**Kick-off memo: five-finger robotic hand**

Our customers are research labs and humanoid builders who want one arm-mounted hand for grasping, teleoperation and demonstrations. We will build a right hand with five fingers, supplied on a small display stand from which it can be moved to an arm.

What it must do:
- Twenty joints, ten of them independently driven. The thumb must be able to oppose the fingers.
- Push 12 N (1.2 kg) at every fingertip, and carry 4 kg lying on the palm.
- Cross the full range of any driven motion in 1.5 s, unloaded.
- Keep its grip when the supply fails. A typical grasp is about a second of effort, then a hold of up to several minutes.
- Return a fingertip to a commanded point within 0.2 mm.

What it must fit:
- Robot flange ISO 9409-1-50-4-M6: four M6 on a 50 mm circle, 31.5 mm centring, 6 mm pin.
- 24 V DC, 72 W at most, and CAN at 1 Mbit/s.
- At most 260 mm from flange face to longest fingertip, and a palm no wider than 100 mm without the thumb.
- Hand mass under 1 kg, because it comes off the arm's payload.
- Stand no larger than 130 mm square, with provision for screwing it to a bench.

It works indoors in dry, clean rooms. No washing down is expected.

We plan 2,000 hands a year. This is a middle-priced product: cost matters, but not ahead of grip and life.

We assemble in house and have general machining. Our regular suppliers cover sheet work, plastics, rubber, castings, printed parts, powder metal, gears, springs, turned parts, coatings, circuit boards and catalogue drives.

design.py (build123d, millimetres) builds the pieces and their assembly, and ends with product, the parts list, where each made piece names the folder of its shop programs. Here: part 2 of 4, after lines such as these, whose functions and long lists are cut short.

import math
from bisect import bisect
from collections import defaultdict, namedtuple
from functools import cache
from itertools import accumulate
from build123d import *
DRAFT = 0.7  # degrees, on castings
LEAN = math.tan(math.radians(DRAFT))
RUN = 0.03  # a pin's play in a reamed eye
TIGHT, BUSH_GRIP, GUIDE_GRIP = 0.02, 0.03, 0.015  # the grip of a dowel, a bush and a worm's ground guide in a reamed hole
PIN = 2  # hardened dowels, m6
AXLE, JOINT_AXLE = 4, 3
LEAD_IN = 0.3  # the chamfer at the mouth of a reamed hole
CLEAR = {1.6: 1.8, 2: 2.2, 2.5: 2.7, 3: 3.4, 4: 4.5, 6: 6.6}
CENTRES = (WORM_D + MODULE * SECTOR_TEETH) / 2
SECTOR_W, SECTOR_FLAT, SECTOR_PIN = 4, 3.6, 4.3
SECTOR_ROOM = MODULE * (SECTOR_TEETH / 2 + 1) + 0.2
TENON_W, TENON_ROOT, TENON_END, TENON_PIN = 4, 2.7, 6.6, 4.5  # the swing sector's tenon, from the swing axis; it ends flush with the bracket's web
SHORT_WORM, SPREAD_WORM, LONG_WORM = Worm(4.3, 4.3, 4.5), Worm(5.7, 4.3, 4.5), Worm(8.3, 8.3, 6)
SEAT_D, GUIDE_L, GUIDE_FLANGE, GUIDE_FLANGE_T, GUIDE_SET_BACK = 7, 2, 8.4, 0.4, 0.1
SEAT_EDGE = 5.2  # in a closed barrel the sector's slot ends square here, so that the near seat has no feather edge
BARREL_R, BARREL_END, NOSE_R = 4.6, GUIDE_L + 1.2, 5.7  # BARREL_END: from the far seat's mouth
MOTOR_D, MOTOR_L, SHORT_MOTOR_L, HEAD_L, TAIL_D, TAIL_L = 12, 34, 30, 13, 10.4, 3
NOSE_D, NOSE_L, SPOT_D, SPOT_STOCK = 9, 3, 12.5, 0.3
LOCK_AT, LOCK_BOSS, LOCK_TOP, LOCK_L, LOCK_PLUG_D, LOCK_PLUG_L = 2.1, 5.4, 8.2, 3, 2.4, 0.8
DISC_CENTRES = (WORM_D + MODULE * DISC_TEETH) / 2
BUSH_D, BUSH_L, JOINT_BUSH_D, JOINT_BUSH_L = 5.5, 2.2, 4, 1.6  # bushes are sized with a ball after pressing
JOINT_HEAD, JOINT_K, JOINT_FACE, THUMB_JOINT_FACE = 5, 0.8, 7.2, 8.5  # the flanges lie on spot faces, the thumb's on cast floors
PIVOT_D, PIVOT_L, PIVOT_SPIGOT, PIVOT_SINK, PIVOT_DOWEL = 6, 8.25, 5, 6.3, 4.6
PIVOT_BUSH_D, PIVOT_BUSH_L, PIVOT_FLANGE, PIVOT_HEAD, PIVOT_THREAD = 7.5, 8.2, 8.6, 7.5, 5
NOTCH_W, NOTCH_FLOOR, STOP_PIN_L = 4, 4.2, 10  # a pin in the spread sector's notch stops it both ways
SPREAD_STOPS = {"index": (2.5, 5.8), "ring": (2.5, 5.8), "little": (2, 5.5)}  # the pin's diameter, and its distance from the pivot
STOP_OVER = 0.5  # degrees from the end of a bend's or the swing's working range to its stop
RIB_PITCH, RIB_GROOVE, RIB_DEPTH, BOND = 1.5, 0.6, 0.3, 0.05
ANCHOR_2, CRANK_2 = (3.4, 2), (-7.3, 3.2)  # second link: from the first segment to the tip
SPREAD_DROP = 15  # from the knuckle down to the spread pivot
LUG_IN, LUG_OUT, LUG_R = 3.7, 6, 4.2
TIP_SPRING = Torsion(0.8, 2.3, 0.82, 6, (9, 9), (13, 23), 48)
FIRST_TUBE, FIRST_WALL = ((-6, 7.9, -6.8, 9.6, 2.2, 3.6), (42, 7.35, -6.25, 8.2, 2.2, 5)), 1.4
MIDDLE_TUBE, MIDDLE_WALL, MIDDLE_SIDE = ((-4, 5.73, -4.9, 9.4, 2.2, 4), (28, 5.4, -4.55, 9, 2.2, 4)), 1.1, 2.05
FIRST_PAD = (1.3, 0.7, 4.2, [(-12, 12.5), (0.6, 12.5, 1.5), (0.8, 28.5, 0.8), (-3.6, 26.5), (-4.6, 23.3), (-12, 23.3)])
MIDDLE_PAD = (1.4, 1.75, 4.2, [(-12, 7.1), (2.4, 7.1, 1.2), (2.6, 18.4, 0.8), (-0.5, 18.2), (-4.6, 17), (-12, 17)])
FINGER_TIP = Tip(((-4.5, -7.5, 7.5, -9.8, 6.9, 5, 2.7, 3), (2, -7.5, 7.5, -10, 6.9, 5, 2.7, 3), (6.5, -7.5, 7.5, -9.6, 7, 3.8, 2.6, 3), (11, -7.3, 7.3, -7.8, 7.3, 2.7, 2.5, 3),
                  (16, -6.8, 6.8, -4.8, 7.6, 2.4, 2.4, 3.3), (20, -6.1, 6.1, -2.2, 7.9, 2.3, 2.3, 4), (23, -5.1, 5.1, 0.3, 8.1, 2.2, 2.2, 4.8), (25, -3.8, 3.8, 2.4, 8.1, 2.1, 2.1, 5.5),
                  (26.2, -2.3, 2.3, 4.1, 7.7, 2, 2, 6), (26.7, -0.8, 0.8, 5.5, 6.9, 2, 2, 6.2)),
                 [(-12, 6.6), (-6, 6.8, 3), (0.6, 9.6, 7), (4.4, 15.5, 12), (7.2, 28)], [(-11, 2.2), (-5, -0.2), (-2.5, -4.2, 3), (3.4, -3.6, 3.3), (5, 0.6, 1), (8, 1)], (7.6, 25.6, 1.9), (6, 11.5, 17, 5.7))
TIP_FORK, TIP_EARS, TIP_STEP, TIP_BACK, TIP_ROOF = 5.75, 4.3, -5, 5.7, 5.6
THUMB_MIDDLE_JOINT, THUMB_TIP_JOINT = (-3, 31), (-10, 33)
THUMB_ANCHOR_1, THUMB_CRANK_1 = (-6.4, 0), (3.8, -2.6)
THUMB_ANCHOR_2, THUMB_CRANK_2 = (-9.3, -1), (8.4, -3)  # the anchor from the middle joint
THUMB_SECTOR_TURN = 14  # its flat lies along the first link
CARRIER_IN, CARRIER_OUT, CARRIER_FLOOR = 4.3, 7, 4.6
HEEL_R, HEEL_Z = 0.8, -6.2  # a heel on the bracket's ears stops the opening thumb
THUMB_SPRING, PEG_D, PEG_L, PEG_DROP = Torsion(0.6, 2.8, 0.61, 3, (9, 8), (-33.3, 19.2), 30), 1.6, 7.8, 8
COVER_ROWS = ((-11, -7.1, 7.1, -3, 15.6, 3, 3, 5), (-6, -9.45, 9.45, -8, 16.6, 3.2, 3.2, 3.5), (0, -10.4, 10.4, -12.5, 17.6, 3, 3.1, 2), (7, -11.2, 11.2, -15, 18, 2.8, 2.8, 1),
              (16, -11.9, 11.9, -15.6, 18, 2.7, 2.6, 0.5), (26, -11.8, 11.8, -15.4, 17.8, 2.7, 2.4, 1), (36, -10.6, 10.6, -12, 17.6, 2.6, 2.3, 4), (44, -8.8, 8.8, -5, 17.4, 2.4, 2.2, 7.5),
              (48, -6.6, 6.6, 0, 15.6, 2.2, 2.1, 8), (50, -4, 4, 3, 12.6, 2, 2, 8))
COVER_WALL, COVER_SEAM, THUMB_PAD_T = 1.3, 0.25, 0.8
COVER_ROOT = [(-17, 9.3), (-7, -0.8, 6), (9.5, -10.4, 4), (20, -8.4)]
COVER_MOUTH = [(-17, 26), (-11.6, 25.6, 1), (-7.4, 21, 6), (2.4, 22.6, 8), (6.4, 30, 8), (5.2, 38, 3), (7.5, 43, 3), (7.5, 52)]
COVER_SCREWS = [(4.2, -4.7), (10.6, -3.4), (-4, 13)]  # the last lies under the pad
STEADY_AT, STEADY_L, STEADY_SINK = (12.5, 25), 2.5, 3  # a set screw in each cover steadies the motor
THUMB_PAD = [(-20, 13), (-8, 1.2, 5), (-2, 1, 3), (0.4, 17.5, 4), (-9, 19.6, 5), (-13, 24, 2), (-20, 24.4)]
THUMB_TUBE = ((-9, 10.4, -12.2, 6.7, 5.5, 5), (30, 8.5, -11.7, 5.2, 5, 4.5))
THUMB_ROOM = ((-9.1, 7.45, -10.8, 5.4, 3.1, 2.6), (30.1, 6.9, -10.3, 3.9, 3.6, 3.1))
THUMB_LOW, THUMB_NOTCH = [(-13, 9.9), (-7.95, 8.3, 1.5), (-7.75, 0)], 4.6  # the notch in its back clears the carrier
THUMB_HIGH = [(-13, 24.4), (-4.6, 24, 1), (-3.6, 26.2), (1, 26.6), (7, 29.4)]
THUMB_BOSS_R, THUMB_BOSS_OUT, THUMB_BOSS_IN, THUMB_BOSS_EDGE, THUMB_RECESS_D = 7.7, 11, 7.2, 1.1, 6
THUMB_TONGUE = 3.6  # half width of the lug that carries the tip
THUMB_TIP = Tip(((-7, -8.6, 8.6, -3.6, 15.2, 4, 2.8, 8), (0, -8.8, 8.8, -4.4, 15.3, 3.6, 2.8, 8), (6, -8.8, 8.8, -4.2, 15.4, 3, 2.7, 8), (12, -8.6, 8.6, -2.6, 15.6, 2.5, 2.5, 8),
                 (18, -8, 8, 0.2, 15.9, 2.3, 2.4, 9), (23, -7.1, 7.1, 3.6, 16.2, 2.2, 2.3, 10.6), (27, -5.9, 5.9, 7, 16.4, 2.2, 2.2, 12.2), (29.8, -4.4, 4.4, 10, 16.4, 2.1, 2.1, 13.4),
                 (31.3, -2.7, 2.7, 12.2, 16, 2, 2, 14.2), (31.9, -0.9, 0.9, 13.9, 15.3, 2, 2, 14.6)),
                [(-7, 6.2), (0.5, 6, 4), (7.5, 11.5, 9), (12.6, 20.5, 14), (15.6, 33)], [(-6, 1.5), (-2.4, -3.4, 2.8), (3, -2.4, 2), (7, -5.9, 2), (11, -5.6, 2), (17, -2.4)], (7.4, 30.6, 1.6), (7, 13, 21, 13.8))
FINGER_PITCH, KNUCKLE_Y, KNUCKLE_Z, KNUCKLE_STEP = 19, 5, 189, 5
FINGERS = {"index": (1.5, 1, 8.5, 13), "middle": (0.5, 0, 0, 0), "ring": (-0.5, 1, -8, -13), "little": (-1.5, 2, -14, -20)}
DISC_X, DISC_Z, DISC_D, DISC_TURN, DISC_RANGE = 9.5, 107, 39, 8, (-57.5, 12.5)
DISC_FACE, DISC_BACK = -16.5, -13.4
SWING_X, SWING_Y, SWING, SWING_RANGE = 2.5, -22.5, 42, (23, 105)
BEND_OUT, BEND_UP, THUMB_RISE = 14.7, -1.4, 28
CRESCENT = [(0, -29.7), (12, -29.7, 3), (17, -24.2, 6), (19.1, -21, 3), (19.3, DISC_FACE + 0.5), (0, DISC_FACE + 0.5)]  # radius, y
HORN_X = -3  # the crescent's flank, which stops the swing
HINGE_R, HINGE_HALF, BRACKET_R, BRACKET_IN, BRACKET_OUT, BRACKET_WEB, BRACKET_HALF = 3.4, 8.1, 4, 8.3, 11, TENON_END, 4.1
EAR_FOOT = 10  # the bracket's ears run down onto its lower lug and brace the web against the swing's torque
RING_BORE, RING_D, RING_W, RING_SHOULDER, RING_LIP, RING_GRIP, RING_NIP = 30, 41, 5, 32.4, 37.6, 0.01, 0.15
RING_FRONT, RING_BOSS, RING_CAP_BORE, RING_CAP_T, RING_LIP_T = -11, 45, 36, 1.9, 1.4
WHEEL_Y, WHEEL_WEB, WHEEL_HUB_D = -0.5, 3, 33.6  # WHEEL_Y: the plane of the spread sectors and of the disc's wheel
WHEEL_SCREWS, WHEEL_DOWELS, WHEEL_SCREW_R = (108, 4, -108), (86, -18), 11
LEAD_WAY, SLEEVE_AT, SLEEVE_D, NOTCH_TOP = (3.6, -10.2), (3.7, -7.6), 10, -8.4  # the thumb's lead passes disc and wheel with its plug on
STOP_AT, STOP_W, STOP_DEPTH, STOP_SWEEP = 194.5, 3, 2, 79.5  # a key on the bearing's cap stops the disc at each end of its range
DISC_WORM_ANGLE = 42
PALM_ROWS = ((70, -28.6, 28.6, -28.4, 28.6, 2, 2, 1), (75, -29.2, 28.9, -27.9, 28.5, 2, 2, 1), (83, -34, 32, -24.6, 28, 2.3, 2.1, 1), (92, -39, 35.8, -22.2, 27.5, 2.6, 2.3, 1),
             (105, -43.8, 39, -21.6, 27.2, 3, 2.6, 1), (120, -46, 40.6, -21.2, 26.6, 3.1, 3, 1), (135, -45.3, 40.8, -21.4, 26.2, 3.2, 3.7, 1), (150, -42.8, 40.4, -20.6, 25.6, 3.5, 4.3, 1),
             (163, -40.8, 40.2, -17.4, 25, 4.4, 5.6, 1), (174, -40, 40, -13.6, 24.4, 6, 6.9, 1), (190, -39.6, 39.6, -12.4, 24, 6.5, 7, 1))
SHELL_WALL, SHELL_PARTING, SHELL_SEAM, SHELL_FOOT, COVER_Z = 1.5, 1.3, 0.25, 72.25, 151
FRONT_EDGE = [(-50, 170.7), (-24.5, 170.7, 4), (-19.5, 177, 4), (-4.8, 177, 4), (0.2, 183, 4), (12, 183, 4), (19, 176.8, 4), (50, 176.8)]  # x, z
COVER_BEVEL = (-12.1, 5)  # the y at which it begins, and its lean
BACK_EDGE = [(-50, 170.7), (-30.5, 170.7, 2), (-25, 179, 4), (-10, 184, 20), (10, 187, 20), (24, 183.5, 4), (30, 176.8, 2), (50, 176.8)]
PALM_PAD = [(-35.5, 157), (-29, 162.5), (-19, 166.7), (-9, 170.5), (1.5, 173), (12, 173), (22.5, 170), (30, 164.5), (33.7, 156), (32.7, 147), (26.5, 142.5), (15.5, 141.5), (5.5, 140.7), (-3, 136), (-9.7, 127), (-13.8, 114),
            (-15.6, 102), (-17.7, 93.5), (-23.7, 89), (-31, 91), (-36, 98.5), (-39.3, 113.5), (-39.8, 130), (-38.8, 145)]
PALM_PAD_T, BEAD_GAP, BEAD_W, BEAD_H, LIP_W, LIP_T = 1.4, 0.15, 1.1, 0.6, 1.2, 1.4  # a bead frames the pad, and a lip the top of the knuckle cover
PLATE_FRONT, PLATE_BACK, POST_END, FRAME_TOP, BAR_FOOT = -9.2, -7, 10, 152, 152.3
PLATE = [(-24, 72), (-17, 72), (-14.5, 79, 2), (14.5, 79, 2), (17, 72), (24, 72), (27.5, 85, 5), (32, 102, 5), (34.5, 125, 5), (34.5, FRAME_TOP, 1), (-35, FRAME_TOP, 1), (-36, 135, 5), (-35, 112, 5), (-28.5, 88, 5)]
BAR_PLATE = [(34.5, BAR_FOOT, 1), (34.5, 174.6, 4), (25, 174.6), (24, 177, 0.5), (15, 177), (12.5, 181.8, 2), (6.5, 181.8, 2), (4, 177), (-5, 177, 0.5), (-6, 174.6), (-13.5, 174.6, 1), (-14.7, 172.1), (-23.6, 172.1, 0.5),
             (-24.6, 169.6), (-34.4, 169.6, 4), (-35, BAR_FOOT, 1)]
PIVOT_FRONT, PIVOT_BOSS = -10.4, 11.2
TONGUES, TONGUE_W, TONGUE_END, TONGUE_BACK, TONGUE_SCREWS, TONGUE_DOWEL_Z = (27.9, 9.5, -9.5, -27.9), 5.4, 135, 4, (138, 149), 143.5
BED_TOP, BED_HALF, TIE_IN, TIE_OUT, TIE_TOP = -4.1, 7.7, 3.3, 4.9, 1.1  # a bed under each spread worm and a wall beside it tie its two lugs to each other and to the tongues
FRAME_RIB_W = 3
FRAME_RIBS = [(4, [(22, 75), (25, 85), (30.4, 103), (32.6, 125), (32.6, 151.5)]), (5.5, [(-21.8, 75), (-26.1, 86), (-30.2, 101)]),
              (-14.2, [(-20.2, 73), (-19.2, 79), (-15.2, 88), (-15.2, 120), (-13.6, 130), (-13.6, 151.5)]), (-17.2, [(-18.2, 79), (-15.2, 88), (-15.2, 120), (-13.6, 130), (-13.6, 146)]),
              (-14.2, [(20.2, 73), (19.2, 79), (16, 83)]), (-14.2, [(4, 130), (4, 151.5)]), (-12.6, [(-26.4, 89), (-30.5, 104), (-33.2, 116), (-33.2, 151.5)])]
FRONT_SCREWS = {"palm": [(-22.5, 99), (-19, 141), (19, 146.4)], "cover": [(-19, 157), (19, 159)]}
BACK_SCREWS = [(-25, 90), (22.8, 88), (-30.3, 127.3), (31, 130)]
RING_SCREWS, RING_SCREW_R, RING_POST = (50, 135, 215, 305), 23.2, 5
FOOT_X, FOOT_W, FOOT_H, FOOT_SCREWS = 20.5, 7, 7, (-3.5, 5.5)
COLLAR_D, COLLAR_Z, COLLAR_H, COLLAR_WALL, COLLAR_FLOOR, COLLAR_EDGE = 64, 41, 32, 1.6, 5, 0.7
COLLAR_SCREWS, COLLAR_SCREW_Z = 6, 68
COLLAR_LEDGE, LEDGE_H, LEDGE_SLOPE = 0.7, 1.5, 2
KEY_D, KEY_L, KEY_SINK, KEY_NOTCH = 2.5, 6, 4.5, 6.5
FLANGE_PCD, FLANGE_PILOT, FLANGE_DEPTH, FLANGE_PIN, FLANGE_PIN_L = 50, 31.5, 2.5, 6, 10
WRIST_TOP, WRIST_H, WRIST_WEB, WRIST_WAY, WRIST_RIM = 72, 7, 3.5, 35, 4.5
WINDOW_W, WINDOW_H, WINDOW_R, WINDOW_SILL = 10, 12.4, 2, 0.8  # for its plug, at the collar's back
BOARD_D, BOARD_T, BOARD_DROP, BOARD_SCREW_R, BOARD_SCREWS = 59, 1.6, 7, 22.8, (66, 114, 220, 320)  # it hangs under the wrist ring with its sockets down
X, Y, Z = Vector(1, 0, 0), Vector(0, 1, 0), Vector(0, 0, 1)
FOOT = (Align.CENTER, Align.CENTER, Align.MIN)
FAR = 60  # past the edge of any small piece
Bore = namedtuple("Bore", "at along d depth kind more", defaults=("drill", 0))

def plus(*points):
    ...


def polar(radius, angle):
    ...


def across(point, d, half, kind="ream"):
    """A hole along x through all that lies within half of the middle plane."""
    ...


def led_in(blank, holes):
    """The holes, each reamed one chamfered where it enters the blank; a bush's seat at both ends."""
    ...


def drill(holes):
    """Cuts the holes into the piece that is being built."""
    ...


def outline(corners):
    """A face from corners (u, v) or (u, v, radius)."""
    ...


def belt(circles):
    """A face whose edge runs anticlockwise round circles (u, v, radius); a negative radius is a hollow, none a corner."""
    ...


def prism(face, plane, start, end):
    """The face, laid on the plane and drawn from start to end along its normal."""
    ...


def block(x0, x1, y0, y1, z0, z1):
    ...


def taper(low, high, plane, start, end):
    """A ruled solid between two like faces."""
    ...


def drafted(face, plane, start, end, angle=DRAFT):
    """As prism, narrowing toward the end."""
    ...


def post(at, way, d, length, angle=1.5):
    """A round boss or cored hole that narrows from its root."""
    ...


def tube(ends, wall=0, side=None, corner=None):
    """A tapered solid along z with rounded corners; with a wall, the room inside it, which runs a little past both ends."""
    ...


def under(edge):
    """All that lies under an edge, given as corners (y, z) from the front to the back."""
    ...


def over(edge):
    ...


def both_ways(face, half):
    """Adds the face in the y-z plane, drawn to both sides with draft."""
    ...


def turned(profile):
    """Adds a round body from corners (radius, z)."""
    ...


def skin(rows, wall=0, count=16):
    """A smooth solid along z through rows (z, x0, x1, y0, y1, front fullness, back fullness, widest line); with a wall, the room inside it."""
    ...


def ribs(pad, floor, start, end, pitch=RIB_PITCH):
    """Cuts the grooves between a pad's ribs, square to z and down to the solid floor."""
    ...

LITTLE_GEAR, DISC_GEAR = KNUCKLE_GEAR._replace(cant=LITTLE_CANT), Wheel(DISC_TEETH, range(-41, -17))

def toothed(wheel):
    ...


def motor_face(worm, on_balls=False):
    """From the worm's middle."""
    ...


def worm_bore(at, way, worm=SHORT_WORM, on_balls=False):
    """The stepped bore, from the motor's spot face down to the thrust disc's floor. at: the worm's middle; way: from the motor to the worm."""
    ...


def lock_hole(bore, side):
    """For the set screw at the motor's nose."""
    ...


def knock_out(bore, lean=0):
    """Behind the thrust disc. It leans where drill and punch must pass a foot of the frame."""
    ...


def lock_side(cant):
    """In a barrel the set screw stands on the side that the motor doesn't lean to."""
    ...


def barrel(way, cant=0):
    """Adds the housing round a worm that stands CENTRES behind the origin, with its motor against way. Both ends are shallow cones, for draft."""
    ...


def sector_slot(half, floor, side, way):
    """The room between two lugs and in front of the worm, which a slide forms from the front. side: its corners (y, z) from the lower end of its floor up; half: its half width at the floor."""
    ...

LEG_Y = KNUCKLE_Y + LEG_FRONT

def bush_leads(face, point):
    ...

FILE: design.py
def band(ends, pad):
    """A ribbed pad round the front of a tube."""
    front, side, corner, edge = pad
    with BuildPart() as part:
        add(tube(ends, -front, -side, corner))
        add(prism(outline(edge), Plane.YZ, -FAR, FAR), mode=Mode.INTERSECT)
        add(tube(ends, -BOND), mode=Mode.SUBTRACT)
        ribs(part.part, tube(ends, RIB_DEPTH - front, RIB_DEPTH / 2 - side, corner - RIB_DEPTH), edge[0][1] + 0.6, edge[-1][1] - 0.4, 1.25)
    return part.part


def make_first_pad():
    return band(FIRST_TUBE, FIRST_PAD)


def make_middle_pad():
    return band(MIDDLE_TUBE, MIDDLE_PAD)


def fork_room():
    """The room in the fingertip, which a slide forms from below."""
    fork = outline([(-TIP_EARS, -14), (TIP_EARS, -14), (TIP_EARS, TIP_STEP), (TIP_FORK, TIP_STEP, 0.4), (TIP_FORK, TIP_BACK, 2.4), (-TIP_FORK, TIP_BACK, 2.4), (-TIP_FORK, TIP_STEP, 0.4), (-TIP_EARS, TIP_STEP)])
    core = drafted(outline([(-4.4, -3), (4.4, -3), (4.4, 5.2, 1.5), (-4.4, 5.2, 1.5)]), Plane.XY, TIP_ROOF - 0.1, 10, 3) & under([(-2.5, TIP_ROOF - 0.1), (2.2, 9.6, 1), (6, 9.6)])
    return drafted(fork, Plane.XY, -5, TIP_ROOF, 0.55).fuse(core)


def pad_key(tip, less=0):
    """The pocket in the pad's seat, and with less the peg that fills it."""
    wide, low, high, floor = tip.key
    w = wide / 2 - less
    plan = outline([(-w, low + less, 1.5), (w, low + less, 1.5), (w, high - less, 1.5), (-w, high - less, 1.5)])
    return drafted(plan, Plane.XZ, 7 - floor, less - floor, 2)


def cast_tip(tip, room):
    with BuildPart() as body:
        add(skin(tip.rows))
        add(over(tip.seat), mode=Mode.SUBTRACT)
        add(under(tip.low), mode=Mode.SUBTRACT)
        add([room, pad_key(tip)], mode=Mode.SUBTRACT)
    return body.part


def tip_pad(tip):
    with BuildPart() as pad:
        add(skin(tip.rows))
        add((Pos(0, -BOND, BOND) * over(tip.seat)).fuse(pad_key(tip, BOND)), mode=Mode.INTERSECT)
        ribs(pad.part, skin(tip.rows[:-1], RIB_DEPTH), *tip.ribs)
    return pad.part


FINGER_TIP_HOLES = [across((0, 0), PIN - TIGHT, 9), across(CRANK_2, PIN - TIGHT, 9)]


def make_fingertip():
    with BuildPart() as tip:
        add(cast_tip(FINGER_TIP, fork_room()))
        drill(led_in(tip.part, FINGER_TIP_HOLES))
    return tip.part


def make_fingertip_pad():
    return tip_pad(FINGER_TIP)


def wrap(sizes):
    """The degrees through which a torsion spring is wound as it sits."""
    return 360 * sizes.coils - sum(sizes.leans)


def coil_length(sizes):
    return sizes.pitch * wrap(sizes) / 360


def spring_way(sizes):
    """Lower leg, coil about z and upper leg."""
    coil = Edge.make_helix(sizes.pitch, coil_length(sizes), sizes.radius)
    return [Edge.make_line(coil @ 0 - Y * sizes.legs[0], coil @ 0), coil, Edge.make_line(coil @ 1, coil @ 1 + Y.rotate(Axis.Z, wrap(sizes)) * sizes.legs[1])]


def wind_spring(sizes):
    way = spring_way(sizes)
    with BuildPart() as spring:
        with BuildSketch(Plane(way[0] @ 0, z_dir=way[0] % 0)):
            Circle(sizes.wire / 2)
        sweep(path=Wire(way))
    return spring.part


def make_tip_spring():
    return wind_spring(TIP_SPRING)


# ---------------------------------------------------------------- thumb
THUMB_POST = plus(THUMB_MIDDLE_JOINT, THUMB_ANCHOR_2)


def carrier_slot():
    """Deep in front of the worm, shallow over the motor, and through behind the bridge."""
    bridge = [(CARRIER_FLOOR, SECTOR_ROOM + 0.1), (1.2, SECTOR_ROOM + 0.15), (1.2, 17.95), (CARRIER_FLOOR, 18)]
    return sector_slot(CARRIER_IN - 0.1, CARRIER_FLOOR, [(CARRIER_FLOOR, -14), *bridge, (CARRIER_FLOOR, 40)], -1)


@cache
def cast_thumb_carrier():
    y, z = THUMB_MIDDLE_JOINT
    with BuildPart() as carrier:
        both_ways(belt([(0, 0, LUG_R), (*COVER_SCREWS[0], 2.1), (*COVER_SCREWS[1], 1.9), (6.6, 11.6, 1.2), (4.9, 14.4, -1.4), (2.2, 22, 1.2), (0.9, 27.6, -1.6), (y, z, 3), (*THUMB_POST, 2.3), (-11, 22, -4), (*COVER_SCREWS[2], 2.4)]), CARRIER_OUT)
        barrel(-1)
        add(carrier_slot(), mode=Mode.SUBTRACT)
    return carrier.part


CARRIER_BORE = worm_bore((0, CENTRES, 0), -Z, on_balls=True)
CARRIER_HOLES = [across((0, 0), BUSH_D, 9, "seat"), across(THUMB_POST, PIN - TIGHT, 8), across(THUMB_MIDDLE_JOINT, JOINT_AXLE - TIGHT, 8), lock_hole(CARRIER_BORE, lock_side(0)), knock_out(CARRIER_BORE),
                 *[Bore((side * CARRIER_OUT, *at), -X * side, 1.6, 5, "tap", 4.3) for at in COVER_SCREWS for side in (1, -1)]]


def make_thumb_carrier():
    with BuildPart() as carrier:
        add(cast_thumb_carrier())
        drill([*CARRIER_BORE, *led_in(cast_thumb_carrier(), CARRIER_HOLES)])
    return carrier.part


COVER_SEAT = CARRIER_OUT + 1  # the heads of its screws bear here
STEADY_TOP = math.sqrt((MOTOR_D / 2) ** 2 - (STEADY_AT[0] - 0.75 - CENTRES) ** 2) + STEADY_L  # the rim of its flat point lies on the motor


def cover_cuts():
    """The open root and the mouth round the middle segment, both leaning for draft."""
    lean = 14 * LEAN
    root = lambda d: outline([(FAR, -FAR), (FAR, COVER_ROOT[-1][1] + d), *[(y, z + d, *r) for y, z, *r in COVER_ROOT[::-1]], (-FAR, COVER_ROOT[0][1] + d), (-FAR, -FAR)])
    mouth = lambda d: outline([(-FAR, COVER_MOUTH[0][1] - d), *[(y + d, z - d, *r) for y, z, *r in COVER_MOUTH], (-FAR, COVER_MOUTH[-1][1] - d)])
    return [taper(shape(0), shape(lean), Plane.YZ, -1, 13) for shape in (root, mouth)]


def cover_pockets():
    return [*[post((COVER_SEAT, *at), X, 3.3, 6, -1.5) for at in COVER_SCREWS], post((STEADY_TOP, *STEADY_AT), X, STEADY_SINK, 6, -1.5)]


def cover_bosses():
    return [*[post((CARRIER_OUT, *at), X, 5.5, 6, -3) for at in COVER_SCREWS], post((MOTOR_D / 2 + 0.2, *STEADY_AT), X, 4.4, 6, -3)]


def cover_room():
    return skin(COVER_ROWS[:-1] + ((48.9, -5.6, 5.6, 1.2, 14.6, 2.1, 2, 8),), COVER_WALL)


@cache
def cast_thumb_cover():
    with BuildPart() as room:
        add(cover_room())
        add(cover_bosses(), mode=Mode.SUBTRACT)
    with BuildPart() as cover:
        add(skin(COVER_ROWS))
        add(room.part, mode=Mode.SUBTRACT)
        add(block(-FAR, COVER_SEAM / 2, -FAR, FAR, -FAR, FAR), mode=Mode.SUBTRACT)
        add([*cover_cuts(), *cover_pockets()], mode=Mode.SUBTRACT)
    return cover.part


COVER_HOLES = [*[Bore((COVER_SEAT, *at), -X, CLEAR[1.6], 1.5) for at in COVER_SCREWS], Bore((STEADY_TOP, *STEADY_AT), -X, 2, 3.8, "tap", 3)]


@cache
def make_thumb_cover():
    with BuildPart() as cover:
        add(cast_thumb_cover())
        drill(COVER_HOLES)
    return cover.part


def make_thumb_far_cover():
    with BuildPart() as cover:
        add(make_thumb_cover())
        mirror(about=Plane.YZ, mode=Mode.REPLACE)
    return cover.part


def make_thumb_pad():
    with BuildPart() as pad:
        add(skin(COVER_ROWS, -THUMB_PAD_T))
        add(prism(outline(THUMB_PAD), Plane.YZ, -FAR, FAR), mode=Mode.INTERSECT)
        add(skin(COVER_ROWS, -BOND), mode=Mode.SUBTRACT)
        ribs(pad.part, skin(COVER_ROWS, RIB_DEPTH - THUMB_PAD_T), 2, 23, 1.1)
    return pad.part


def tongue_flanks():
    return taper(*[outline([(-w, -FAR), (w, -FAR), (w, 0), (-w, 0)]) for w in (THUMB_TONGUE + 0.2, THUMB_TONGUE - 0.05)], Plane.XY, 17, 37)


def thumb_tongue():
    return prism(belt([(*THUMB_TIP_JOINT, 2.7), (-11.6, 18), (-9.6, 18)]), Plane.YZ, -FAR, FAR) & tongue_flanks()


def thumb_step():
    """The shallow step in the middle segment's front, open toward the tip."""
    floor = tube(THUMB_TUBE, 0.45)
    return prism(outline([(-FAR, 12), (-3.4, 12, 1.5), (-3, 40), (-FAR, 40)]), Plane.YZ, -FAR, FAR).cut(floor)


def thumb_notch():
    return drafted(outline([(-7.1, 0), (7.1, 0), (7.1, 10), (-7.1, 10)]), Plane.XY, -1, THUMB_NOTCH)


def thumb_recesses():
    """For the heads of the joint's axle; slides form them."""
    return [post(X * side * THUMB_JOINT_FACE, X * side, THUMB_RECESS_D, 20, -3) for side in (1, -1)]


@cache
def cast_thumb_middle():
    with BuildPart() as bosses:
        with Locations(*[(side * (THUMB_BOSS_IN + THUMB_BOSS_OUT) / 2, 0, 0) for side in (1, -1)]):
            Cylinder(THUMB_BOSS_R, THUMB_BOSS_OUT - THUMB_BOSS_IN + 0.4, rotation=(0, 90, 0))
        add(taper(*[outline([(-w, -FAR), (w, -FAR), (w, FAR), (-w, FAR)]) for w in (THUMB_BOSS_OUT + 0.1, THUMB_BOSS_OUT - 0.1)], Plane.XY, -8, 8), mode=Mode.INTERSECT)
        fillet([e for f in bosses.faces().filter_by(GeomType.PLANE) if abs(f.center().X) > THUMB_BOSS_OUT - 0.5 for e in f.edges()], THUMB_BOSS_EDGE)
        add(tube([(z, w, -FAR, FAR, a, b) for z, w, _, _, a, b in THUMB_ROOM]), mode=Mode.SUBTRACT)
    with BuildPart() as middle:
        add(tube(THUMB_TUBE))
        add([tube(THUMB_ROOM), under(THUMB_LOW), over(THUMB_HIGH)], mode=Mode.SUBTRACT)
        add([thumb_step(), thumb_notch()], mode=Mode.SUBTRACT)
        add([bosses.part, thumb_tongue()])
        add(thumb_recesses(), mode=Mode.SUBTRACT)
    return middle.part


THUMB_MIDDLE_HOLES = [across((0, 0), JOINT_BUSH_D, 12), *bush_leads(THUMB_JOINT_FACE, (0, 0)), Bore((THUMB_BOSS_OUT + 0.05, *THUMB_CRANK_1), -X, PIN - TIGHT, 22.7, "ream", PIN + 2 * LEAD_IN)]
TONGUE_EYE = [across(THUMB_TIP_JOINT, PIN + RUN, 5)]


def make_thumb_middle():
    with BuildPart() as middle:
        add(cast_thumb_middle())
        drill(THUMB_MIDDLE_HOLES + led_in(cast_thumb_middle(), TONGUE_EYE))
    return middle.part


def thumb_tip_room():
    half = THUMB_TONGUE + 0.3
    slot = outline([(-half, -8), (half, -8), (half, 12.6, 0.3), (-half, 12.6, 0.3)])
    return drafted(slot, Plane.XY, -8, 12) & under([(1.5, 3.6, 1), (9.6, 11, 1), (13, 11)])


THUMB_TIP_HOLES = [across((0, 0), PIN - TIGHT, 10), across(THUMB_CRANK_2, PIN - TIGHT, 10)]


def make_thumb_tip():
    with BuildPart() as tip:
        add(cast_tip(THUMB_TIP, thumb_tip_room()))
        drill(led_in(tip.part, THUMB_TIP_HOLES))
    return tip.part


def make_thumb_tip_pad():
    return tip_pad(THUMB_TIP)


def make_thumb_spring():
    return wind_spring(THUMB_SPRING)


# The bracket is built with the thumb's axes: x across, y down, z outward from the swing axis
def on_bracket(y, z):
    """A point of the straight thumb in the bracket's coordinates."""
    c, s = polar(1, THUMB_RISE)
    return y * c - z * s - BEND_UP, y * s + z * c + BEND_OUT


BEND_PIN = polar(SECTOR_PIN, -90 - THUMB_SECTOR_TURN)
HEEL = (CARRIER_FLOOR - HEEL_R + HEEL_Z * math.radians(STOP_OVER) - 0.01, HEEL_Z)
MORTISE_L, MORTISE_R = SECTOR_W + 3, 1.5


def bracket_slot():
    """Between the ears; it is milled from the outer end."""
    half = SECTOR_W / 2 + 0.05
    return block(-half, half, -FAR, FAR, BRACKET_WEB, FAR)


@cache
def mill_thumb_bracket():
    """From solid, and so without draft."""
    with BuildPart() as bracket:
        extrude(Plane.YZ * outline([(-BRACKET_OUT, SECTOR_FLAT), (BRACKET_OUT, SECTOR_FLAT), (BRACKET_OUT, BRACKET_WEB - 0.1, 0.8), (0.4 - BRACKET_IN, BRACKET_WEB - 0.1), (-BRACKET_OUT, BRACKET_R + 0.1)]), BRACKET_HALF, both=True)
        extrude(Plane.YZ * belt([(EAR_FOOT, SECTOR_FLAT + 0.6), (*on_bracket(*HEEL), HEEL_R), (*on_bracket(0, 0), LUG_R), (*on_bracket(*THUMB_ANCHOR_1), 2.4), (-8, SECTOR_FLAT + 0.6)]), BRACKET_HALF - 0.02, both=True)
        w = SECTOR_W / 2 - 0.05
        extrude(Plane.YZ * outline([(-w, TENON_ROOT - SPOT_STOCK), (w, TENON_ROOT - SPOT_STOCK), (w, SECTOR_FLAT + 0.3), (-w, SECTOR_FLAT + 0.3)]), BRACKET_HALF - 0.01, both=True)
        for side in (1, -1):
            lug = belt([(0, 0, BRACKET_R), (BRACKET_R - 0.05, SECTOR_FLAT + 0.5), (0.05 - BRACKET_R, SECTOR_FLAT + 0.5)])
            faces = outline([(side * y, z) for y, z in ((BRACKET_IN - 0.05, -5), (BRACKET_OUT - 0.03, -5), (BRACKET_OUT - 0.03, 5), (BRACKET_IN - 0.05, 5))])
            add(prism(lug, Plane.XZ, -FAR, FAR) & prism(faces, Plane.YZ, -5, 5))
        add(bracket_slot(), mode=Mode.SUBTRACT)
    return bracket.part


BRACKET_HOLES = [Bore((0, -BRACKET_OUT - 1, 0), Y, BUSH_D, 2 * BRACKET_OUT + 2, "seat"), across(on_bracket(0, 0), AXLE, 5), across(on_bracket(*THUMB_ANCHOR_1), PIN - TIGHT, 5), across(on_bracket(*BEND_PIN), PIN - TIGHT, 5),
                 across((0, TENON_PIN), PIN - TIGHT, 5)]


def make_thumb_bracket():
    with BuildPart() as bracket:
        add(mill_thumb_bracket())
        drill(led_in(mill_thumb_bracket(), BRACKET_HOLES))
        add(block(-FAR, FAR, -MORTISE_L / 2, MORTISE_L / 2, 0, TENON_ROOT), mode=Mode.SUBTRACT)
        with BuildSketch():
            RectangleRounded(TENON_W, MORTISE_L, MORTISE_R)
        extrude(amount=BRACKET_WEB + 0.3, mode=Mode.SUBTRACT)
    return bracket.part


# The disc is built about the y axis, at its depth in the hand
SWING_WORM = (SWING_X - CENTRES, SWING_Y, 0)
RING_BACK = RING_FRONT + RING_W
SPIGOT_END, SPIGOT_STOCK, HOLLOW_FLOOR = RING_BACK - RING_NIP, 0.4, SWING_Y + motor_face(SHORT_WORM) + SPOT_STOCK


def disc_hollow():
    """Cored from behind: the spigot's inside less the bosses for the wheel's screws and dowels, the worm's bore, pockets under the crescent, and the stop key's track."""
    with BuildPart(mode=Mode.PRIVATE) as hollow:
        add(post((0, HOLLOW_FLOOR, 0), Y, 27.2, 11, -1))
        for angle in WHEEL_SCREWS + WHEEL_DOWELS:
            boss = Rot(0, 0, angle) * belt([(WHEEL_SCREW_R, 0, 2.5), (16, -3), (16, 3)])
            add(drafted(boss, Plane.XZ, 14, 2, 1.5), mode=Mode.SUBTRACT)
        add(post((SWING_WORM[0], HOLLOW_FLOOR + 0.5, 0), -Y, 5, 15, 1))
        add([post((-8, HOLLOW_FLOOR + 0.5, side * 8), -Y, 4, 14.3, 2) for side in (1, -1)])
        groove = outline([(16.3, DISC_BACK + 0.5), (16.45, DISC_BACK - 6.2), (17.85, DISC_BACK - 6.2), (18, DISC_BACK + 0.5)])
        revolve(groove.rotate(Axis.Y, 120), Axis.Y, 120)
        relief = outline([(17, DISC_BACK + 0.5), (17, DISC_BACK - STOP_DEPTH), (20.5, DISC_BACK - STOP_DEPTH), (20.6, DISC_BACK + 0.5)])
        revolve(relief.rotate(Axis.Y, 180 - STOP_SWEEP / 2), Axis.Y, STOP_SWEEP)
    return hollow.part

def disc_openings():
    """Cored from the front: the sector's slot, and the notch for the thumb's lead."""
    left, half = SWING_X - SECTOR_ROOM, SECTOR_W / 2 + 0.3
    slot = drafted(outline([(left - 0.2, -half), (13, -half), (13, half), (left - 0.2, half)]), Plane.XZ, 32, -SWING_Y - SECTOR_ROOM)
    wall = [(left - 1, SEAT_EDGE), (SWING_X - math.sqrt(SECTOR_ROOM**2 - SEAT_EDGE**2), SEAT_EDGE), (SWING_X - 3.4, SECTOR_ROOM + 0.1), (left - 1, SECTOR_ROOM + 0.1)]
    slot = slot.cut(prism(Pos(0, SWING_Y) * outline(wall), Plane.XY, -FAR, FAR), post((SWING_WORM[0], DISC_BACK, 0), -Y, SEAT_D - 0.2, 20, DRAFT))  # walls round both guides
    notch = drafted(outline([(-1.8, -22), (10.2, -22), (9.6, NOTCH_TOP, 1), (-1.2, NOTCH_TOP, 1)]), Plane.XZ, 32, -HOLLOW_FLOOR - 0.3, DRAFT)
    return [slot, notch]


@cache
def cast_thumb_disc():
    with BuildPart() as crescent:
        revolve(outline(CRESCENT), Axis.Y)
        horn = outline([(-25, -25), (HORN_X, -25), (HORN_X, 13, 4), (-0.6, 15.5, 2), (-0.2, 25), (-25, 25)])
        add(drafted(horn, Plane.XZ, 15, 31, 3), mode=Mode.INTERSECT)
    with BuildPart() as disc:
        r = RING_BORE / 2 + SPIGOT_STOCK
        revolve(outline([(0, DISC_FACE), (DISC_D / 2 - 0.05, DISC_FACE, 0.4), (DISC_D / 2, DISC_BACK), (RING_SHOULDER / 2 + 0.03, DISC_BACK), (RING_SHOULDER / 2, RING_FRONT + SPIGOT_STOCK),
                         (r + 0.1, RING_FRONT + SPIGOT_STOCK), (r, SPIGOT_END), (0, SPIGOT_END)]), Axis.Y)
        add(crescent.part)
        hinge = belt([(SWING_X, SWING_Y, HINGE_R), (SWING_X + HINGE_R + 0.2, DISC_FACE + 0.3), (-4.4, DISC_FACE + 0.3), (-4.4, SWING_Y - 0.6)])
        add(prism(hinge, Plane.XY, -FAR, FAR) & drafted(outline([(-9, -HINGE_HALF - 0.08), (9, -HINGE_HALF - 0.08), (9, HINGE_HALF + 0.08), (-9, HINGE_HALF + 0.08)]), Plane.XZ, 16, 28))
        add([disc_hollow(), *disc_openings()], mode=Mode.SUBTRACT)
    return disc.part


SWING_BORE = worm_bore(SWING_WORM, -Y)
SWING_LOCK = lock_hole(SWING_BORE, -X)  # it is reached through the stop key's track
DISC_HOLES = [Bore((-DISC_D / 2, SWING_LOCK.at.Y, 0), X, SWING_LOCK.d + 0.1, DISC_D / 2 + SWING_LOCK.at.X), SWING_LOCK, knock_out(SWING_BORE),
              *[Bore((x, SPIGOT_END, z), -Y, 2, 6.5, "tap", 5.5) for x, z in (polar(WHEEL_SCREW_R, a) for a in WHEEL_SCREWS)],
              *[Bore((x, SPIGOT_END, z), -Y, PIN, 5, "ream", PIN + 2 * LEAD_IN) for x, z in (polar(WHEEL_SCREW_R, a) for a in WHEEL_DOWELS)]]
HINGE_HOLE = [Bore((SWING_X, SWING_Y, HINGE_HALF + 1), -Z, AXLE, 2 * HINGE_HALF + 2, "ream")]


def make_thumb_disc():
    with BuildPart() as disc:
        add(cast_thumb_disc())
        r = (RING_BORE + RING_GRIP) / 2
        revolve(outline([(r, RING_FRONT), (19, RING_FRONT), (19, SPIGOT_END + 0.3), (r - 0.6, SPIGOT_END + 0.3), (r, SPIGOT_END - 0.3)]), Axis.Y, mode=Mode.SUBTRACT)
        drill([*SWING_BORE, *DISC_HOLES, *led_in(cast_thumb_disc(), HINGE_HOLE)])
    return disc.part


# The disc's wheel is built about z, which points to the front of the hand. Its hub's face is flat, so that it slides sideways into the worm; two dowels centre it and carry its torque
WHEEL_HUB = WHEEL_Y - RING_BACK
WHEEL_HOLES = [Bore((SWING_WORM[0], 0, WHEEL_HUB), -Z, MOTOR_D + 1, WHEEL_WEB + 1), Bore((*SLEEVE_AT, WHEEL_HUB), -Z, SLEEVE_D, WHEEL_WEB + 1),
               *[Bore((*polar(WHEEL_SCREW_R, a), WHEEL_HUB), -Z, CLEAR[2], WHEEL_WEB + 1) for a in WHEEL_SCREWS],
               *[Bore((*polar(WHEEL_SCREW_R, a), WHEEL_HUB), -Z, PIN - TIGHT, WHEEL_WEB + 1, "ream", PIN + 2 * LEAD_IN) for a in WHEEL_DOWELS]]


def make_disc_wheel():
    with BuildPart() as wheel:
        add(toothed(DISC_GEAR))
        Cylinder(WHEEL_HUB_D / 2, WHEEL_HUB, align=FOOT)
        with Locations((0, 0, WHEEL_HUB - WHEEL_WEB - FAR)):
            Cylinder(RING_BORE / 2, FAR, align=FOOT, mode=Mode.SUBTRACT)
        drill(WHEEL_HOLES)
    return wheel.part


# The bearing's cap is built about z too, from the face that presses the outer ring
RING_MOUNTS = [polar(RING_SCREW_R, a) for a in RING_SCREWS]
RING_CAP_HOLES = [Bore((*point, RING_CAP_T), -Z, CLEAR[2], RING_CAP_T + 0.5) for point in RING_MOUNTS]


def cast_bearing_cap():
    with BuildPart() as cap:
        add([post((0, 0, 0), Z, RING_BOSS, RING_CAP_T), *[post((*point, 0), Z, RING_POST, RING_CAP_T) for point in RING_MOUNTS]])
        add(post((0, 0, 0), Z, RING_CAP_BORE, RING_CAP_T, -DRAFT), mode=Mode.SUBTRACT)
        with BuildSketch(Plane.XY.offset(RING_CAP_T)), PolarLocations(RING_CAP_BORE / 2 + 0.05 + STOP_W / 2, 1, STOP_AT):
            Rectangle(STOP_W, STOP_W)
        extrude(amount=RING_FRONT - RING_CAP_T - DISC_BACK + STOP_DEPTH - 0.4, taper=DRAFT)
    return cap.part


def make_bearing_cap():
    with BuildPart() as cap:
        add(cast_bearing_cap())
        drill(RING_CAP_HOLES)
    return cap.part


# ---------------------------------------------------------------- palm, built in place
def pivot(finger):
    """x and z of a finger's spread pivot."""
    place, steps, *_ = FINGERS[finger]
    return place * FINGER_PITCH, KNUCKLE_Z - steps * KNUCKLE_STEP - SPREAD_DROP


SPREADING = [name for name, finger in FINGERS.items() if finger[3]]


def spread_axis(finger):
    """The spread worm's middle and its way. It stands on the side toward the middle finger."""
    x, z = pivot(finger)
    return Vector(x - math.copysign(CENTRES, FINGERS[finger][3]), WHEEL_Y, z), Z


def spread_stop(finger):
    """x and z of its stop pin, and the angles at which the notch meets it."""
    (x, z), (d, radius), middle = pivot(finger), SPREAD_STOPS[finger], FINGERS[finger][3] / 2
    c, s = polar(radius, middle)
    half = math.floor(10 * math.degrees(math.asin((NOTCH_W - d) / 2 / radius))) / 10
    return (x - s, z - c), (middle - half, middle + half)


DISC_WORM_WAY = Vector(polar(1, -DISC_WORM_ANGLE)[0], 0, polar(1, -DISC_WORM_ANGLE)[1])
DISC_WORM = Vector(DISC_X, WHEEL_Y, DISC_Z) + Vector(DISC_WORM_WAY.Z, 0, -DISC_WORM_WAY.X) * DISC_CENTRES
BUSH_BACK = LEG_Y - SECTOR_W - (PIVOT_L - PIVOT_BUSH_L) / 2
PIVOT_FACE = BUSH_BACK - GUIDE_FLANGE_T
FOOT_STOCK = 0.5
SHELL_SEAT = PLATE_FRONT - 3  # the front shells' bosses stand here


def pillows(at, way, worm):
    """The two lugs that carry a worm's guides and its motor, and the boss for the motor's set screw."""
    plane, rise, face = Plane(at, x_dir=way.cross(Y) * -1, z_dir=way), WHEEL_Y - PLATE_BACK + 0.3, motor_face(worm)
    lugs = [post(at + way * (LOCK_AT - face) + Y * LOCK_TOP, -Y, LOCK_BOSS, LOCK_TOP + rise, -1)]
    for r, start, end in ((BARREL_R, worm.far - 0.2, worm.far + BARREL_END), (NOSE_R, -face - SPOT_STOCK, -worm.near)):
        arch = prism(belt([(0, 0, r), (-r - 0.1, -rise), (r + 0.1, -rise)]), plane, -FAR, FAR)
        ends = outline([(-rise - 1, start), (r + 1, start + 0.16), (r + 1, end - 0.16), (-rise - 1, end)])
        lugs.append(arch & prism(ends, Plane(at, x_dir=Y, z_dir=Y.cross(way)), -FAR, FAR))
    return lugs


def frame_cores():
    """The disc bearing's seat, cored from the front, and the window behind it."""
    floor = (DISC_X, RING_BACK - SPIGOT_STOCK, DISC_Z)
    return [post(floor, -Y, RING_D - 1, 7, -1), post(floor, Y, RING_LIP, 14, -DRAFT)]


def rib_plan(way):
    """A strip along the way, with blunt ends."""
    points = [Vector(p) for p in way]
    normals = [Z.cross((b - a).normalized()) for a, b in zip(points, points[1:])]
    sides = [(a + b) * (FRAME_RIB_W / 2 / (1 + a.dot(b))) for a, b in zip([normals[0], *normals], [*normals, normals[-1]])]
    corners = [p - side for p, side in zip(points, sides)] + [p + side for p, side in zip(points, sides)][::-1]
    return outline([(c.X, c.Y) for c in corners])


def shell_posts(name):
    return [post((x, PLATE_FRONT + 0.2, z), -Y, 5.6, PLATE_FRONT + 0.2 - SHELL_SEAT) for x, z in FRONT_SCREWS[name]]


def shell_threads(name):
    return [Bore((x, SHELL_SEAT, z), Y, 2, 6.9, "tap", 6.1) for x, z in FRONT_SCREWS[name]]


@cache
def cast_frame():
    with BuildPart() as frame:
        add(prism(outline([(x, z - FOOT_STOCK * (z == WRIST_TOP), *r) for x, z, *r in PLATE]), Plane.XZ, -PLATE_BACK, -PLATE_FRONT))
        add(pillows(DISC_WORM, DISC_WORM_WAY, LONG_WORM))
        for side in (1, -1):
            x0, x1 = side * FOOT_X - FOOT_W / 2 + 0.05, side * FOOT_X + FOOT_W / 2 - 0.05
            add(drafted(outline([(x0, WRIST_TOP - FOOT_STOCK + 0.02), (x1, WRIST_TOP - FOOT_STOCK + 0.02), (x1, WRIST_TOP + FOOT_H, 2), (x0, WRIST_TOP + FOOT_H, 2)]), Plane.XZ, -PLATE_BACK + 0.2, -FOOT_SCREWS[1] - 3))
        add([post((x, PLATE_BACK - 0.2, z), Y, 5.6, POST_END - PLATE_BACK + 0.2, 1) for x, z in BACK_SCREWS])
        add(shell_posts("palm"))
        add(post((DISC_X, PLATE_FRONT + 0.2, DISC_Z), -Y, RING_BOSS, PLATE_FRONT - RING_FRONT - 0.2))
        add(post((DISC_X, PLATE_BACK, DISC_Z), Y, RING_BOSS, RING_BACK + RING_LIP_T - PLATE_BACK, 25))
        add([post((DISC_X + x, PLATE_FRONT + 0.2, DISC_Z + z), -Y, RING_POST, PLATE_FRONT - RING_FRONT + 0.3) for x, z in RING_MOUNTS])
        for crest, way in FRAME_RIBS:
            root = PLATE_BACK - 0.3 if crest > PLATE_BACK else PLATE_FRONT + 0.3
            add(drafted(rib_plan(way), Plane.XZ, -root, -crest, 1.5))
        add(frame_cores(), mode=Mode.SUBTRACT)
    return frame.part


BAR_SCREWS, BAR_DOWELS = [(x, z) for x in TONGUES for z in TONGUE_SCREWS], [(x, TONGUE_DOWEL_Z) for x in (TONGUES[0], TONGUES[-1])]
DISC_BORE = worm_bore(DISC_WORM, DISC_WORM_WAY, LONG_WORM)
RING_SEAT = [Bore((DISC_X, RING_FRONT - 1, DISC_Z), Y, RING_D - RING_GRIP, RING_W + 1, "flat"), *[Bore((DISC_X + x, RING_FRONT - 1, DISC_Z + z), Y, RING_POST + 1, 1 + RING_NIP, "flat") for x, z in RING_MOUNTS]]
FRAME_HOLES = [*[Bore((x, PLATE_BACK, z), -Y, CLEAR[2.5], 3) for x, z in BAR_SCREWS], *[Bore((x, PLATE_BACK, z), -Y, PIN + RUN, 3, "ream", PIN + 2 * LEAD_IN) for x, z in BAR_DOWELS],
               *[Bore((x, POST_END, z), -Y, 2, 6.5, "tap", 5.3) for x, z in BACK_SCREWS], *shell_threads("palm"),
               *[Bore((DISC_X + x, RING_FRONT + RING_NIP, DISC_Z + z), Y, 2, 5.6, "tap", 4.9) for x, z in RING_MOUNTS], lock_hole(DISC_BORE, Y), knock_out(DISC_BORE, 15)]
FOOT_HOLES = [Bore((side * FOOT_X, y, WRIST_TOP), Z, 3, FOOT_H + 2, "tap", FOOT_H + 1.1) for side in (1, -1) for y in FOOT_SCREWS]


def make_frame():
    with BuildPart() as frame:
        add(cast_frame())
        add(block(-FAR, FAR, -FAR, FAR, 0, WRIST_TOP), mode=Mode.SUBTRACT)
        drill([*RING_SEAT, *DISC_BORE, *FRAME_HOLES, *FOOT_HOLES])
    return frame.part


def bar_cores():
    """The pivots' holes, cored from the front."""
    ends = [PIVOT_FACE - 2 * LEAD_IN if finger in SPREADING else LEG_Y for finger in FINGERS]
    bores = [PIVOT_BUSH_D if finger in SPREADING else PIVOT_D for finger in FINGERS]
    return [post((x, PIVOT_FRONT - 0.5, z), Y, d - 0.6, end - PIVOT_FRONT + 0.5) for (x, z), d, end in zip(map(pivot, FINGERS), bores, ends)]


def bar_hollows():
    """Cored from behind: the bushes' lead-ins, and a pocket between the two inner worms."""
    x, z = pivot("middle")
    return [*[post((u, PIVOT_FACE, v), -Y, PIVOT_BUSH_D + 2 * LEAD_IN, 2 * LEAD_IN, 45) for u, v in map(pivot, SPREADING)], post((x, LEG_Y, z - 7.6), -Y, 5, LEG_Y - PLATE_BACK - 1, 2.5)]


@cache
def cast_knuckle_bar():
    with BuildPart() as bar:
        add(prism(outline(BAR_PLATE), Plane.XZ, -PLATE_BACK, -PLATE_FRONT))
        for finger in FINGERS:
            x, z = pivot(finger)
            if finger in SPREADING:
                room = post((x, PIVOT_FACE, z), Y, 2 * SECTOR_ROOM - 0.1, 9, -1)
                u, side = spread_axis(finger)[0].X, -math.copysign(1, FINGERS[finger][3])
                low, clear, high = z - motor_face(SPREAD_WORM) + 0.2, z - SECTOR_ROOM - 0.4, z + SPREAD_WORM.far + 1.5
                bed = [(-BED_HALF, low + 0.1), (BED_HALF, low + 0.1), (BED_HALF, z + 2), (BARREL_R - 0.2, high), (-BARREL_R, high), (-BED_HALF, z + 2)]
                wall = [(-BED_HALF, low), (BED_HALF, low), (BED_HALF, clear + KNUCKLE_STEP), (TIE_OUT, clear + KNUCKLE_STEP), (TIE_OUT, high - 2), (BARREL_R - 0.2, high), (TIE_IN, high), (TIE_IN, clear), (-BED_HALF, clear)]
                ties = [drafted(outline([(u + side * out, up) for out, up in plan]), Plane.XZ, -PLATE_BACK + 0.2, -top) for plan, top in ((bed, BED_TOP), (wall, TIE_TOP))]
                add([*[lug.cut(room) for lug in pillows(*spread_axis(finger), SPREAD_WORM)], *ties])
                add(post((x, PLATE_BACK - 0.2, z), Y, PIVOT_BOSS, PIVOT_FACE - PLATE_BACK + 0.2))
                add(drafted(belt([(x, z - 0.5, PIVOT_BOSS / 2 - 0.1), (*spread_stop(finger)[0], 3)]), Plane.XZ, -PLATE_BACK + 0.2, 0.05 - PIVOT_FACE, 1.5))
            else:
                add(drafted(belt([(x, z, 4.8), (x, z + PIVOT_DOWEL, 2.6)]), Plane.XZ, -PLATE_BACK + 0.2, -LEG_Y, 1.5))
                w, low, high = FINGER_PITCH - CENTRES - TIE_IN - 0.5, z - 9, z - KNUCKLE_STEP + SPREAD_WORM.far + BARREL_END - 0.05
                add(drafted(outline([(x - w, low), (x + w, low), (x + w, high), (x - w, high)]), Plane.XZ, -PLATE_BACK + 0.2, -TIE_TOP, 1))  # a web to the walls on both sides
            add(post((x, PLATE_FRONT + 0.2, z), -Y, PIVOT_BOSS - 0.8, PLATE_FRONT + 0.2 - PIVOT_FRONT))
        for x, finger in zip(TONGUES, FINGERS):
            w, z = TONGUE_W / 2, pivot(finger)[1]
            for top, back in ((min(z, pivot("ring")[1]) - SECTOR_ROOM - 0.3, TONGUE_BACK), (z - 3, PIVOT_FACE - 0.1 if finger in SPREADING else LEG_Y - 0.3)):
                add(drafted(outline([(x - w, TONGUE_END, 1.5), (x + w, TONGUE_END, 1.5), (x + w, top), (x - w, top)]), Plane.XZ, -PLATE_BACK, -back, 1))
        add(shell_posts("cover"))
        add([*bar_cores(), *bar_hollows()], mode=Mode.SUBTRACT)
    return bar.part


SPREAD_BORES = [worm_bore(*spread_axis(finger), SPREAD_WORM) for finger in SPREADING]


def bar_holes():
    x, z = pivot("middle")
    reamed = lambda at, y, way, d, depth: Bore((at[0], y, at[1]), way, d, depth, "ream", round(d + 2 * LEAD_IN, 1))
    return [*[Bore((u, PIVOT_FACE, v), -Y, PIVOT_BUSH_D, PIVOT_FACE - PIVOT_FRONT + 0.5, "ream") for u, v in map(pivot, SPREADING)],
            *[reamed(spread_stop(finger)[0], PIVOT_FACE, -Y, SPREAD_STOPS[finger][0] - TIGHT, PIVOT_FACE - PIVOT_FRONT) for finger in SPREADING],
            reamed((x, z), LEG_Y, -Y, PIVOT_D, LEG_Y - PIVOT_FRONT + 0.5), reamed((x, z + PIVOT_DOWEL), LEG_Y, -Y, PIN, 4.7),
            *[reamed(at, PLATE_BACK, Y, PIN - TIGHT, 5.5) for at in BAR_DOWELS], *[Bore((u, PLATE_BACK, v), Y, 2.5, 7.2, "tap", 6.4) for u, v in BAR_SCREWS], *shell_threads("cover"),
            *[lock_hole(bore, Y) for bore in SPREAD_BORES], *map(knock_out, SPREAD_BORES)]


def make_knuckle_bar():
    with BuildPart() as bar:
        add(cast_knuckle_bar())
        drill([*[hole for bore in SPREAD_BORES for hole in bore], *bar_holes()])
    return bar.part


def palm_skin(wall=0):
    return skin(PALM_ROWS, wall, 20)


def shell_zone(low, high, side, gap=SHELL_SEAM):
    """The slice of the palm between two edges, in front (side -1) or behind; they close in from the parting, for draft."""
    near, reach = SHELL_PARTING + side * gap / 2, 34
    faces = [outline([(-50, low + d), (50, low + d), *[(x, z - d, *r) for x, z, *r in high[::-1]]]) for d in (0, reach * LEAN)]
    return taper(*faces, Plane.XZ, -near, -near - side * reach)


SHELL_ZONES = {"palm": (SHELL_FOOT, [(-50, COVER_Z - SHELL_SEAM / 2), (50, COVER_Z - SHELL_SEAM / 2)], -1), "cover": (COVER_Z + SHELL_SEAM / 2, FRONT_EDGE, -1), "back": (SHELL_FOOT, BACK_EDGE, 1)}


def shell_screws(name):
    """Each screw's seat on the frame, and the way out through the shell."""
    return [(Vector(x, POST_END, z), Y) for x, z in BACK_SCREWS] if name == "back" else [(Vector(x, SHELL_SEAT, z), -Y) for x, z in FRONT_SCREWS[name]]


def shell_pockets(name):
    pockets = [post(at + way * 1.5, way, 4.2, 25, -1.2) for at, way in shell_screws(name)]
    return pockets + [post((DISC_X, -8, DISC_Z), -Y, DISC_D + 0.7, 25, -1)] * (name == "palm")


def shell_bosses(name):
    return [post(at, way, 6.4, 20, -1.2) for at, way in shell_screws(name)]


def pad_plan(grow=0):
    """The palm pad's outline, drawn through the front of the palm."""
    edge = Edge.make_spline([Vector(p) for p in PALM_PAD], periodic=True)
    if grow:
        edge = Edge.make_spline([edge @ (k / 60) + (edge % (k / 60)).cross(-Z) * grow for k in range(60)], periodic=True)
    return prism(Face(Wire([edge])), Plane.XZ, 3, 40)


def cover_bevel():
    """It breaks the front of the knuckle cover's top edge, and leans as that face does."""
    y, lean = COVER_BEVEL
    faces = [outline([*[(x, z - drop, *r) for x, z, *r in FRONT_EDGE], (50, KNUCKLE_Z), (-50, KNUCKLE_Z)]) for drop in (0, 3)]
    return taper(*faces, Plane.XZ, -y, 3.5 - y).rotate(Axis((0, y, FRONT_EDGE[-1][1]), X), -lean)


@cache
def shell_outside(name):
    with BuildPart() as outside:
        if name != "back":
            add(palm_skin(-BEAD_H))
            add(pad_plan(BEAD_GAP + BEAD_W), mode=Mode.INTERSECT)
            add(pad_plan(BEAD_GAP), mode=Mode.SUBTRACT)
        add(palm_skin())
        add(shell_zone(*SHELL_ZONES[name]), mode=Mode.INTERSECT)
        add(shell_pockets(name), mode=Mode.SUBTRACT)
        if name == "cover":
            add(cover_bevel(), mode=Mode.SUBTRACT)
    return outside.part


@cache
def shell_room(name):
    with BuildPart() as room:
        add(palm_skin(SHELL_WALL))
        if name == "cover":
            add(shell_zone(COVER_Z - 1, [(x, z - LIP_T, *r) for x, z, *r in FRONT_EDGE], -1, -1), mode=Mode.INTERSECT)
            add(palm_skin(SHELL_WALL + LIP_W))
        add(shell_bosses(name), mode=Mode.SUBTRACT)
    return room.part


@cache
def cast_shell(name):
    with BuildPart() as shell:
        add(shell_outside(name))
        add(shell_room(name), mode=Mode.SUBTRACT)
    return shell.part


def shell_holes(name):
    return [Bore(at + way * 1.5, -way, CLEAR[2], 2) for at, way in shell_screws(name)]


def make_shell(name):
    with BuildPart() as shell:
        add(cast_shell(name))
        drill(shell_holes(name))
    return shell.part


def make_palm_shell():
    return make_shell("palm")


def make_knuckle_cover():
    return make_shell("cover")


def make_back_shell():
    return make_shell("back")


def make_palm_pad():
    heights = [z for _, z in PALM_PAD]
    with BuildPart() as pad:
        add(palm_skin(-PALM_PAD_T))
        add(pad_plan(), mode=Mode.INTERSECT)
        add(palm_skin(-BOND), mode=Mode.SUBTRACT)
        ribs(pad.part, palm_skin(RIB_DEPTH - PALM_PAD_T), min(heights) + 2, max(heights) - 2)
    return pad.part


# ---------------------------------------------------------------- wrist and stand
COLLAR_BORE, LEDGE_Z = COLLAR_D - 2 * COLLAR_WALL, WRIST_TOP - WRIST_H - COLLAR_Z
COLLAR_WAYS = [Vector(polar(1, 90 + k * 360 / COLLAR_SCREWS)) for k in range(COLLAR_SCREWS)]
FLANGE_BOLTS = [polar(FLANGE_PCD / 2, 45 + 90 * k) for k in range(4)]
COLLAR_RADIALS = [Bore(way * (COLLAR_D / 2) + Z * (COLLAR_SCREW_Z - COLLAR_Z), -way, CLEAR[2], COLLAR_WALL + 0.5, "drill", 4.6) for way in COLLAR_WAYS]
FLANGE_PIN_AT = (0, -FLANGE_PCD / 2)
COLLAR_HOLES = [*[Bore((*at, 0), Z, CLEAR[6], COLLAR_FLOOR + 0.3) for at in FLANGE_BOLTS], Bore((*FLANGE_PIN_AT, 0), Z, FLANGE_PIN - TIGHT, COLLAR_FLOOR + 0.5, "ream", FLANGE_PIN + 2 * LEAD_IN)]
SPIGOT_D = FLANGE_PILOT - RUN
COLLAR_SECTION = [(0, -FLANGE_DEPTH), (SPIGOT_D / 2 - 0.5, -FLANGE_DEPTH), (SPIGOT_D / 2, 0.5 - FLANGE_DEPTH), (SPIGOT_D / 2, 0), (COLLAR_D / 2 - 0.6, 0), (COLLAR_D / 2, 0.6), (COLLAR_D / 2, COLLAR_H - COLLAR_EDGE),
                  (COLLAR_D / 2 - COLLAR_EDGE, COLLAR_H), (COLLAR_BORE / 2 + LEAD_IN, COLLAR_H), (COLLAR_BORE / 2, COLLAR_H - LEAD_IN), (COLLAR_BORE / 2, LEDGE_Z, 0.2),
                  (COLLAR_BORE / 2 - COLLAR_LEDGE, LEDGE_Z), (COLLAR_BORE / 2 - COLLAR_LEDGE, LEDGE_Z - LEDGE_H), (COLLAR_BORE / 2, LEDGE_Z - LEDGE_H - LEDGE_SLOPE), (COLLAR_BORE / 2, COLLAR_FLOOR, 0.2), (0, COLLAR_FLOOR)]
BOARD_Z = WRIST_TOP - WRIST_WEB - BOARD_DROP
BOARD_MOUNTS = [polar(BOARD_SCREW_R, a) for a in BOARD_SCREWS]
WINDOW_Z = BOARD_Z - BOARD_T + WINDOW_SILL - WINDOW_H / 2 - COLLAR_Z


def make_collar():
    with BuildPart() as collar:
        turned(COLLAR_SECTION)
        with BuildSketch(Plane.XZ), Locations((0, WINDOW_Z)):
            RectangleRounded(WINDOW_W, WINDOW_H, WINDOW_R)
        extrude(amount=-COLLAR_D, mode=Mode.SUBTRACT)
        add(block(0, COLLAR_D, -(KEY_D + RUN) / 2, (KEY_D + RUN) / 2, COLLAR_H - KEY_NOTCH, COLLAR_H), mode=Mode.SUBTRACT)
        drill(COLLAR_RADIALS + COLLAR_HOLES)
    return collar.part


WRIST_R, WRIST_EDGE = (COLLAR_BORE - 0.06) / 2, 0.25
WRIST_SECTION = [(WRIST_WAY / 2, -WRIST_WEB), (WRIST_R - WRIST_RIM, -WRIST_WEB, 0.4), (WRIST_R - WRIST_RIM, -WRIST_H), (WRIST_R - WRIST_EDGE, -WRIST_H), (WRIST_R, WRIST_EDGE - WRIST_H), (WRIST_R, 0), (WRIST_WAY / 2 + 0.5, 0), (WRIST_WAY / 2, -0.5)]
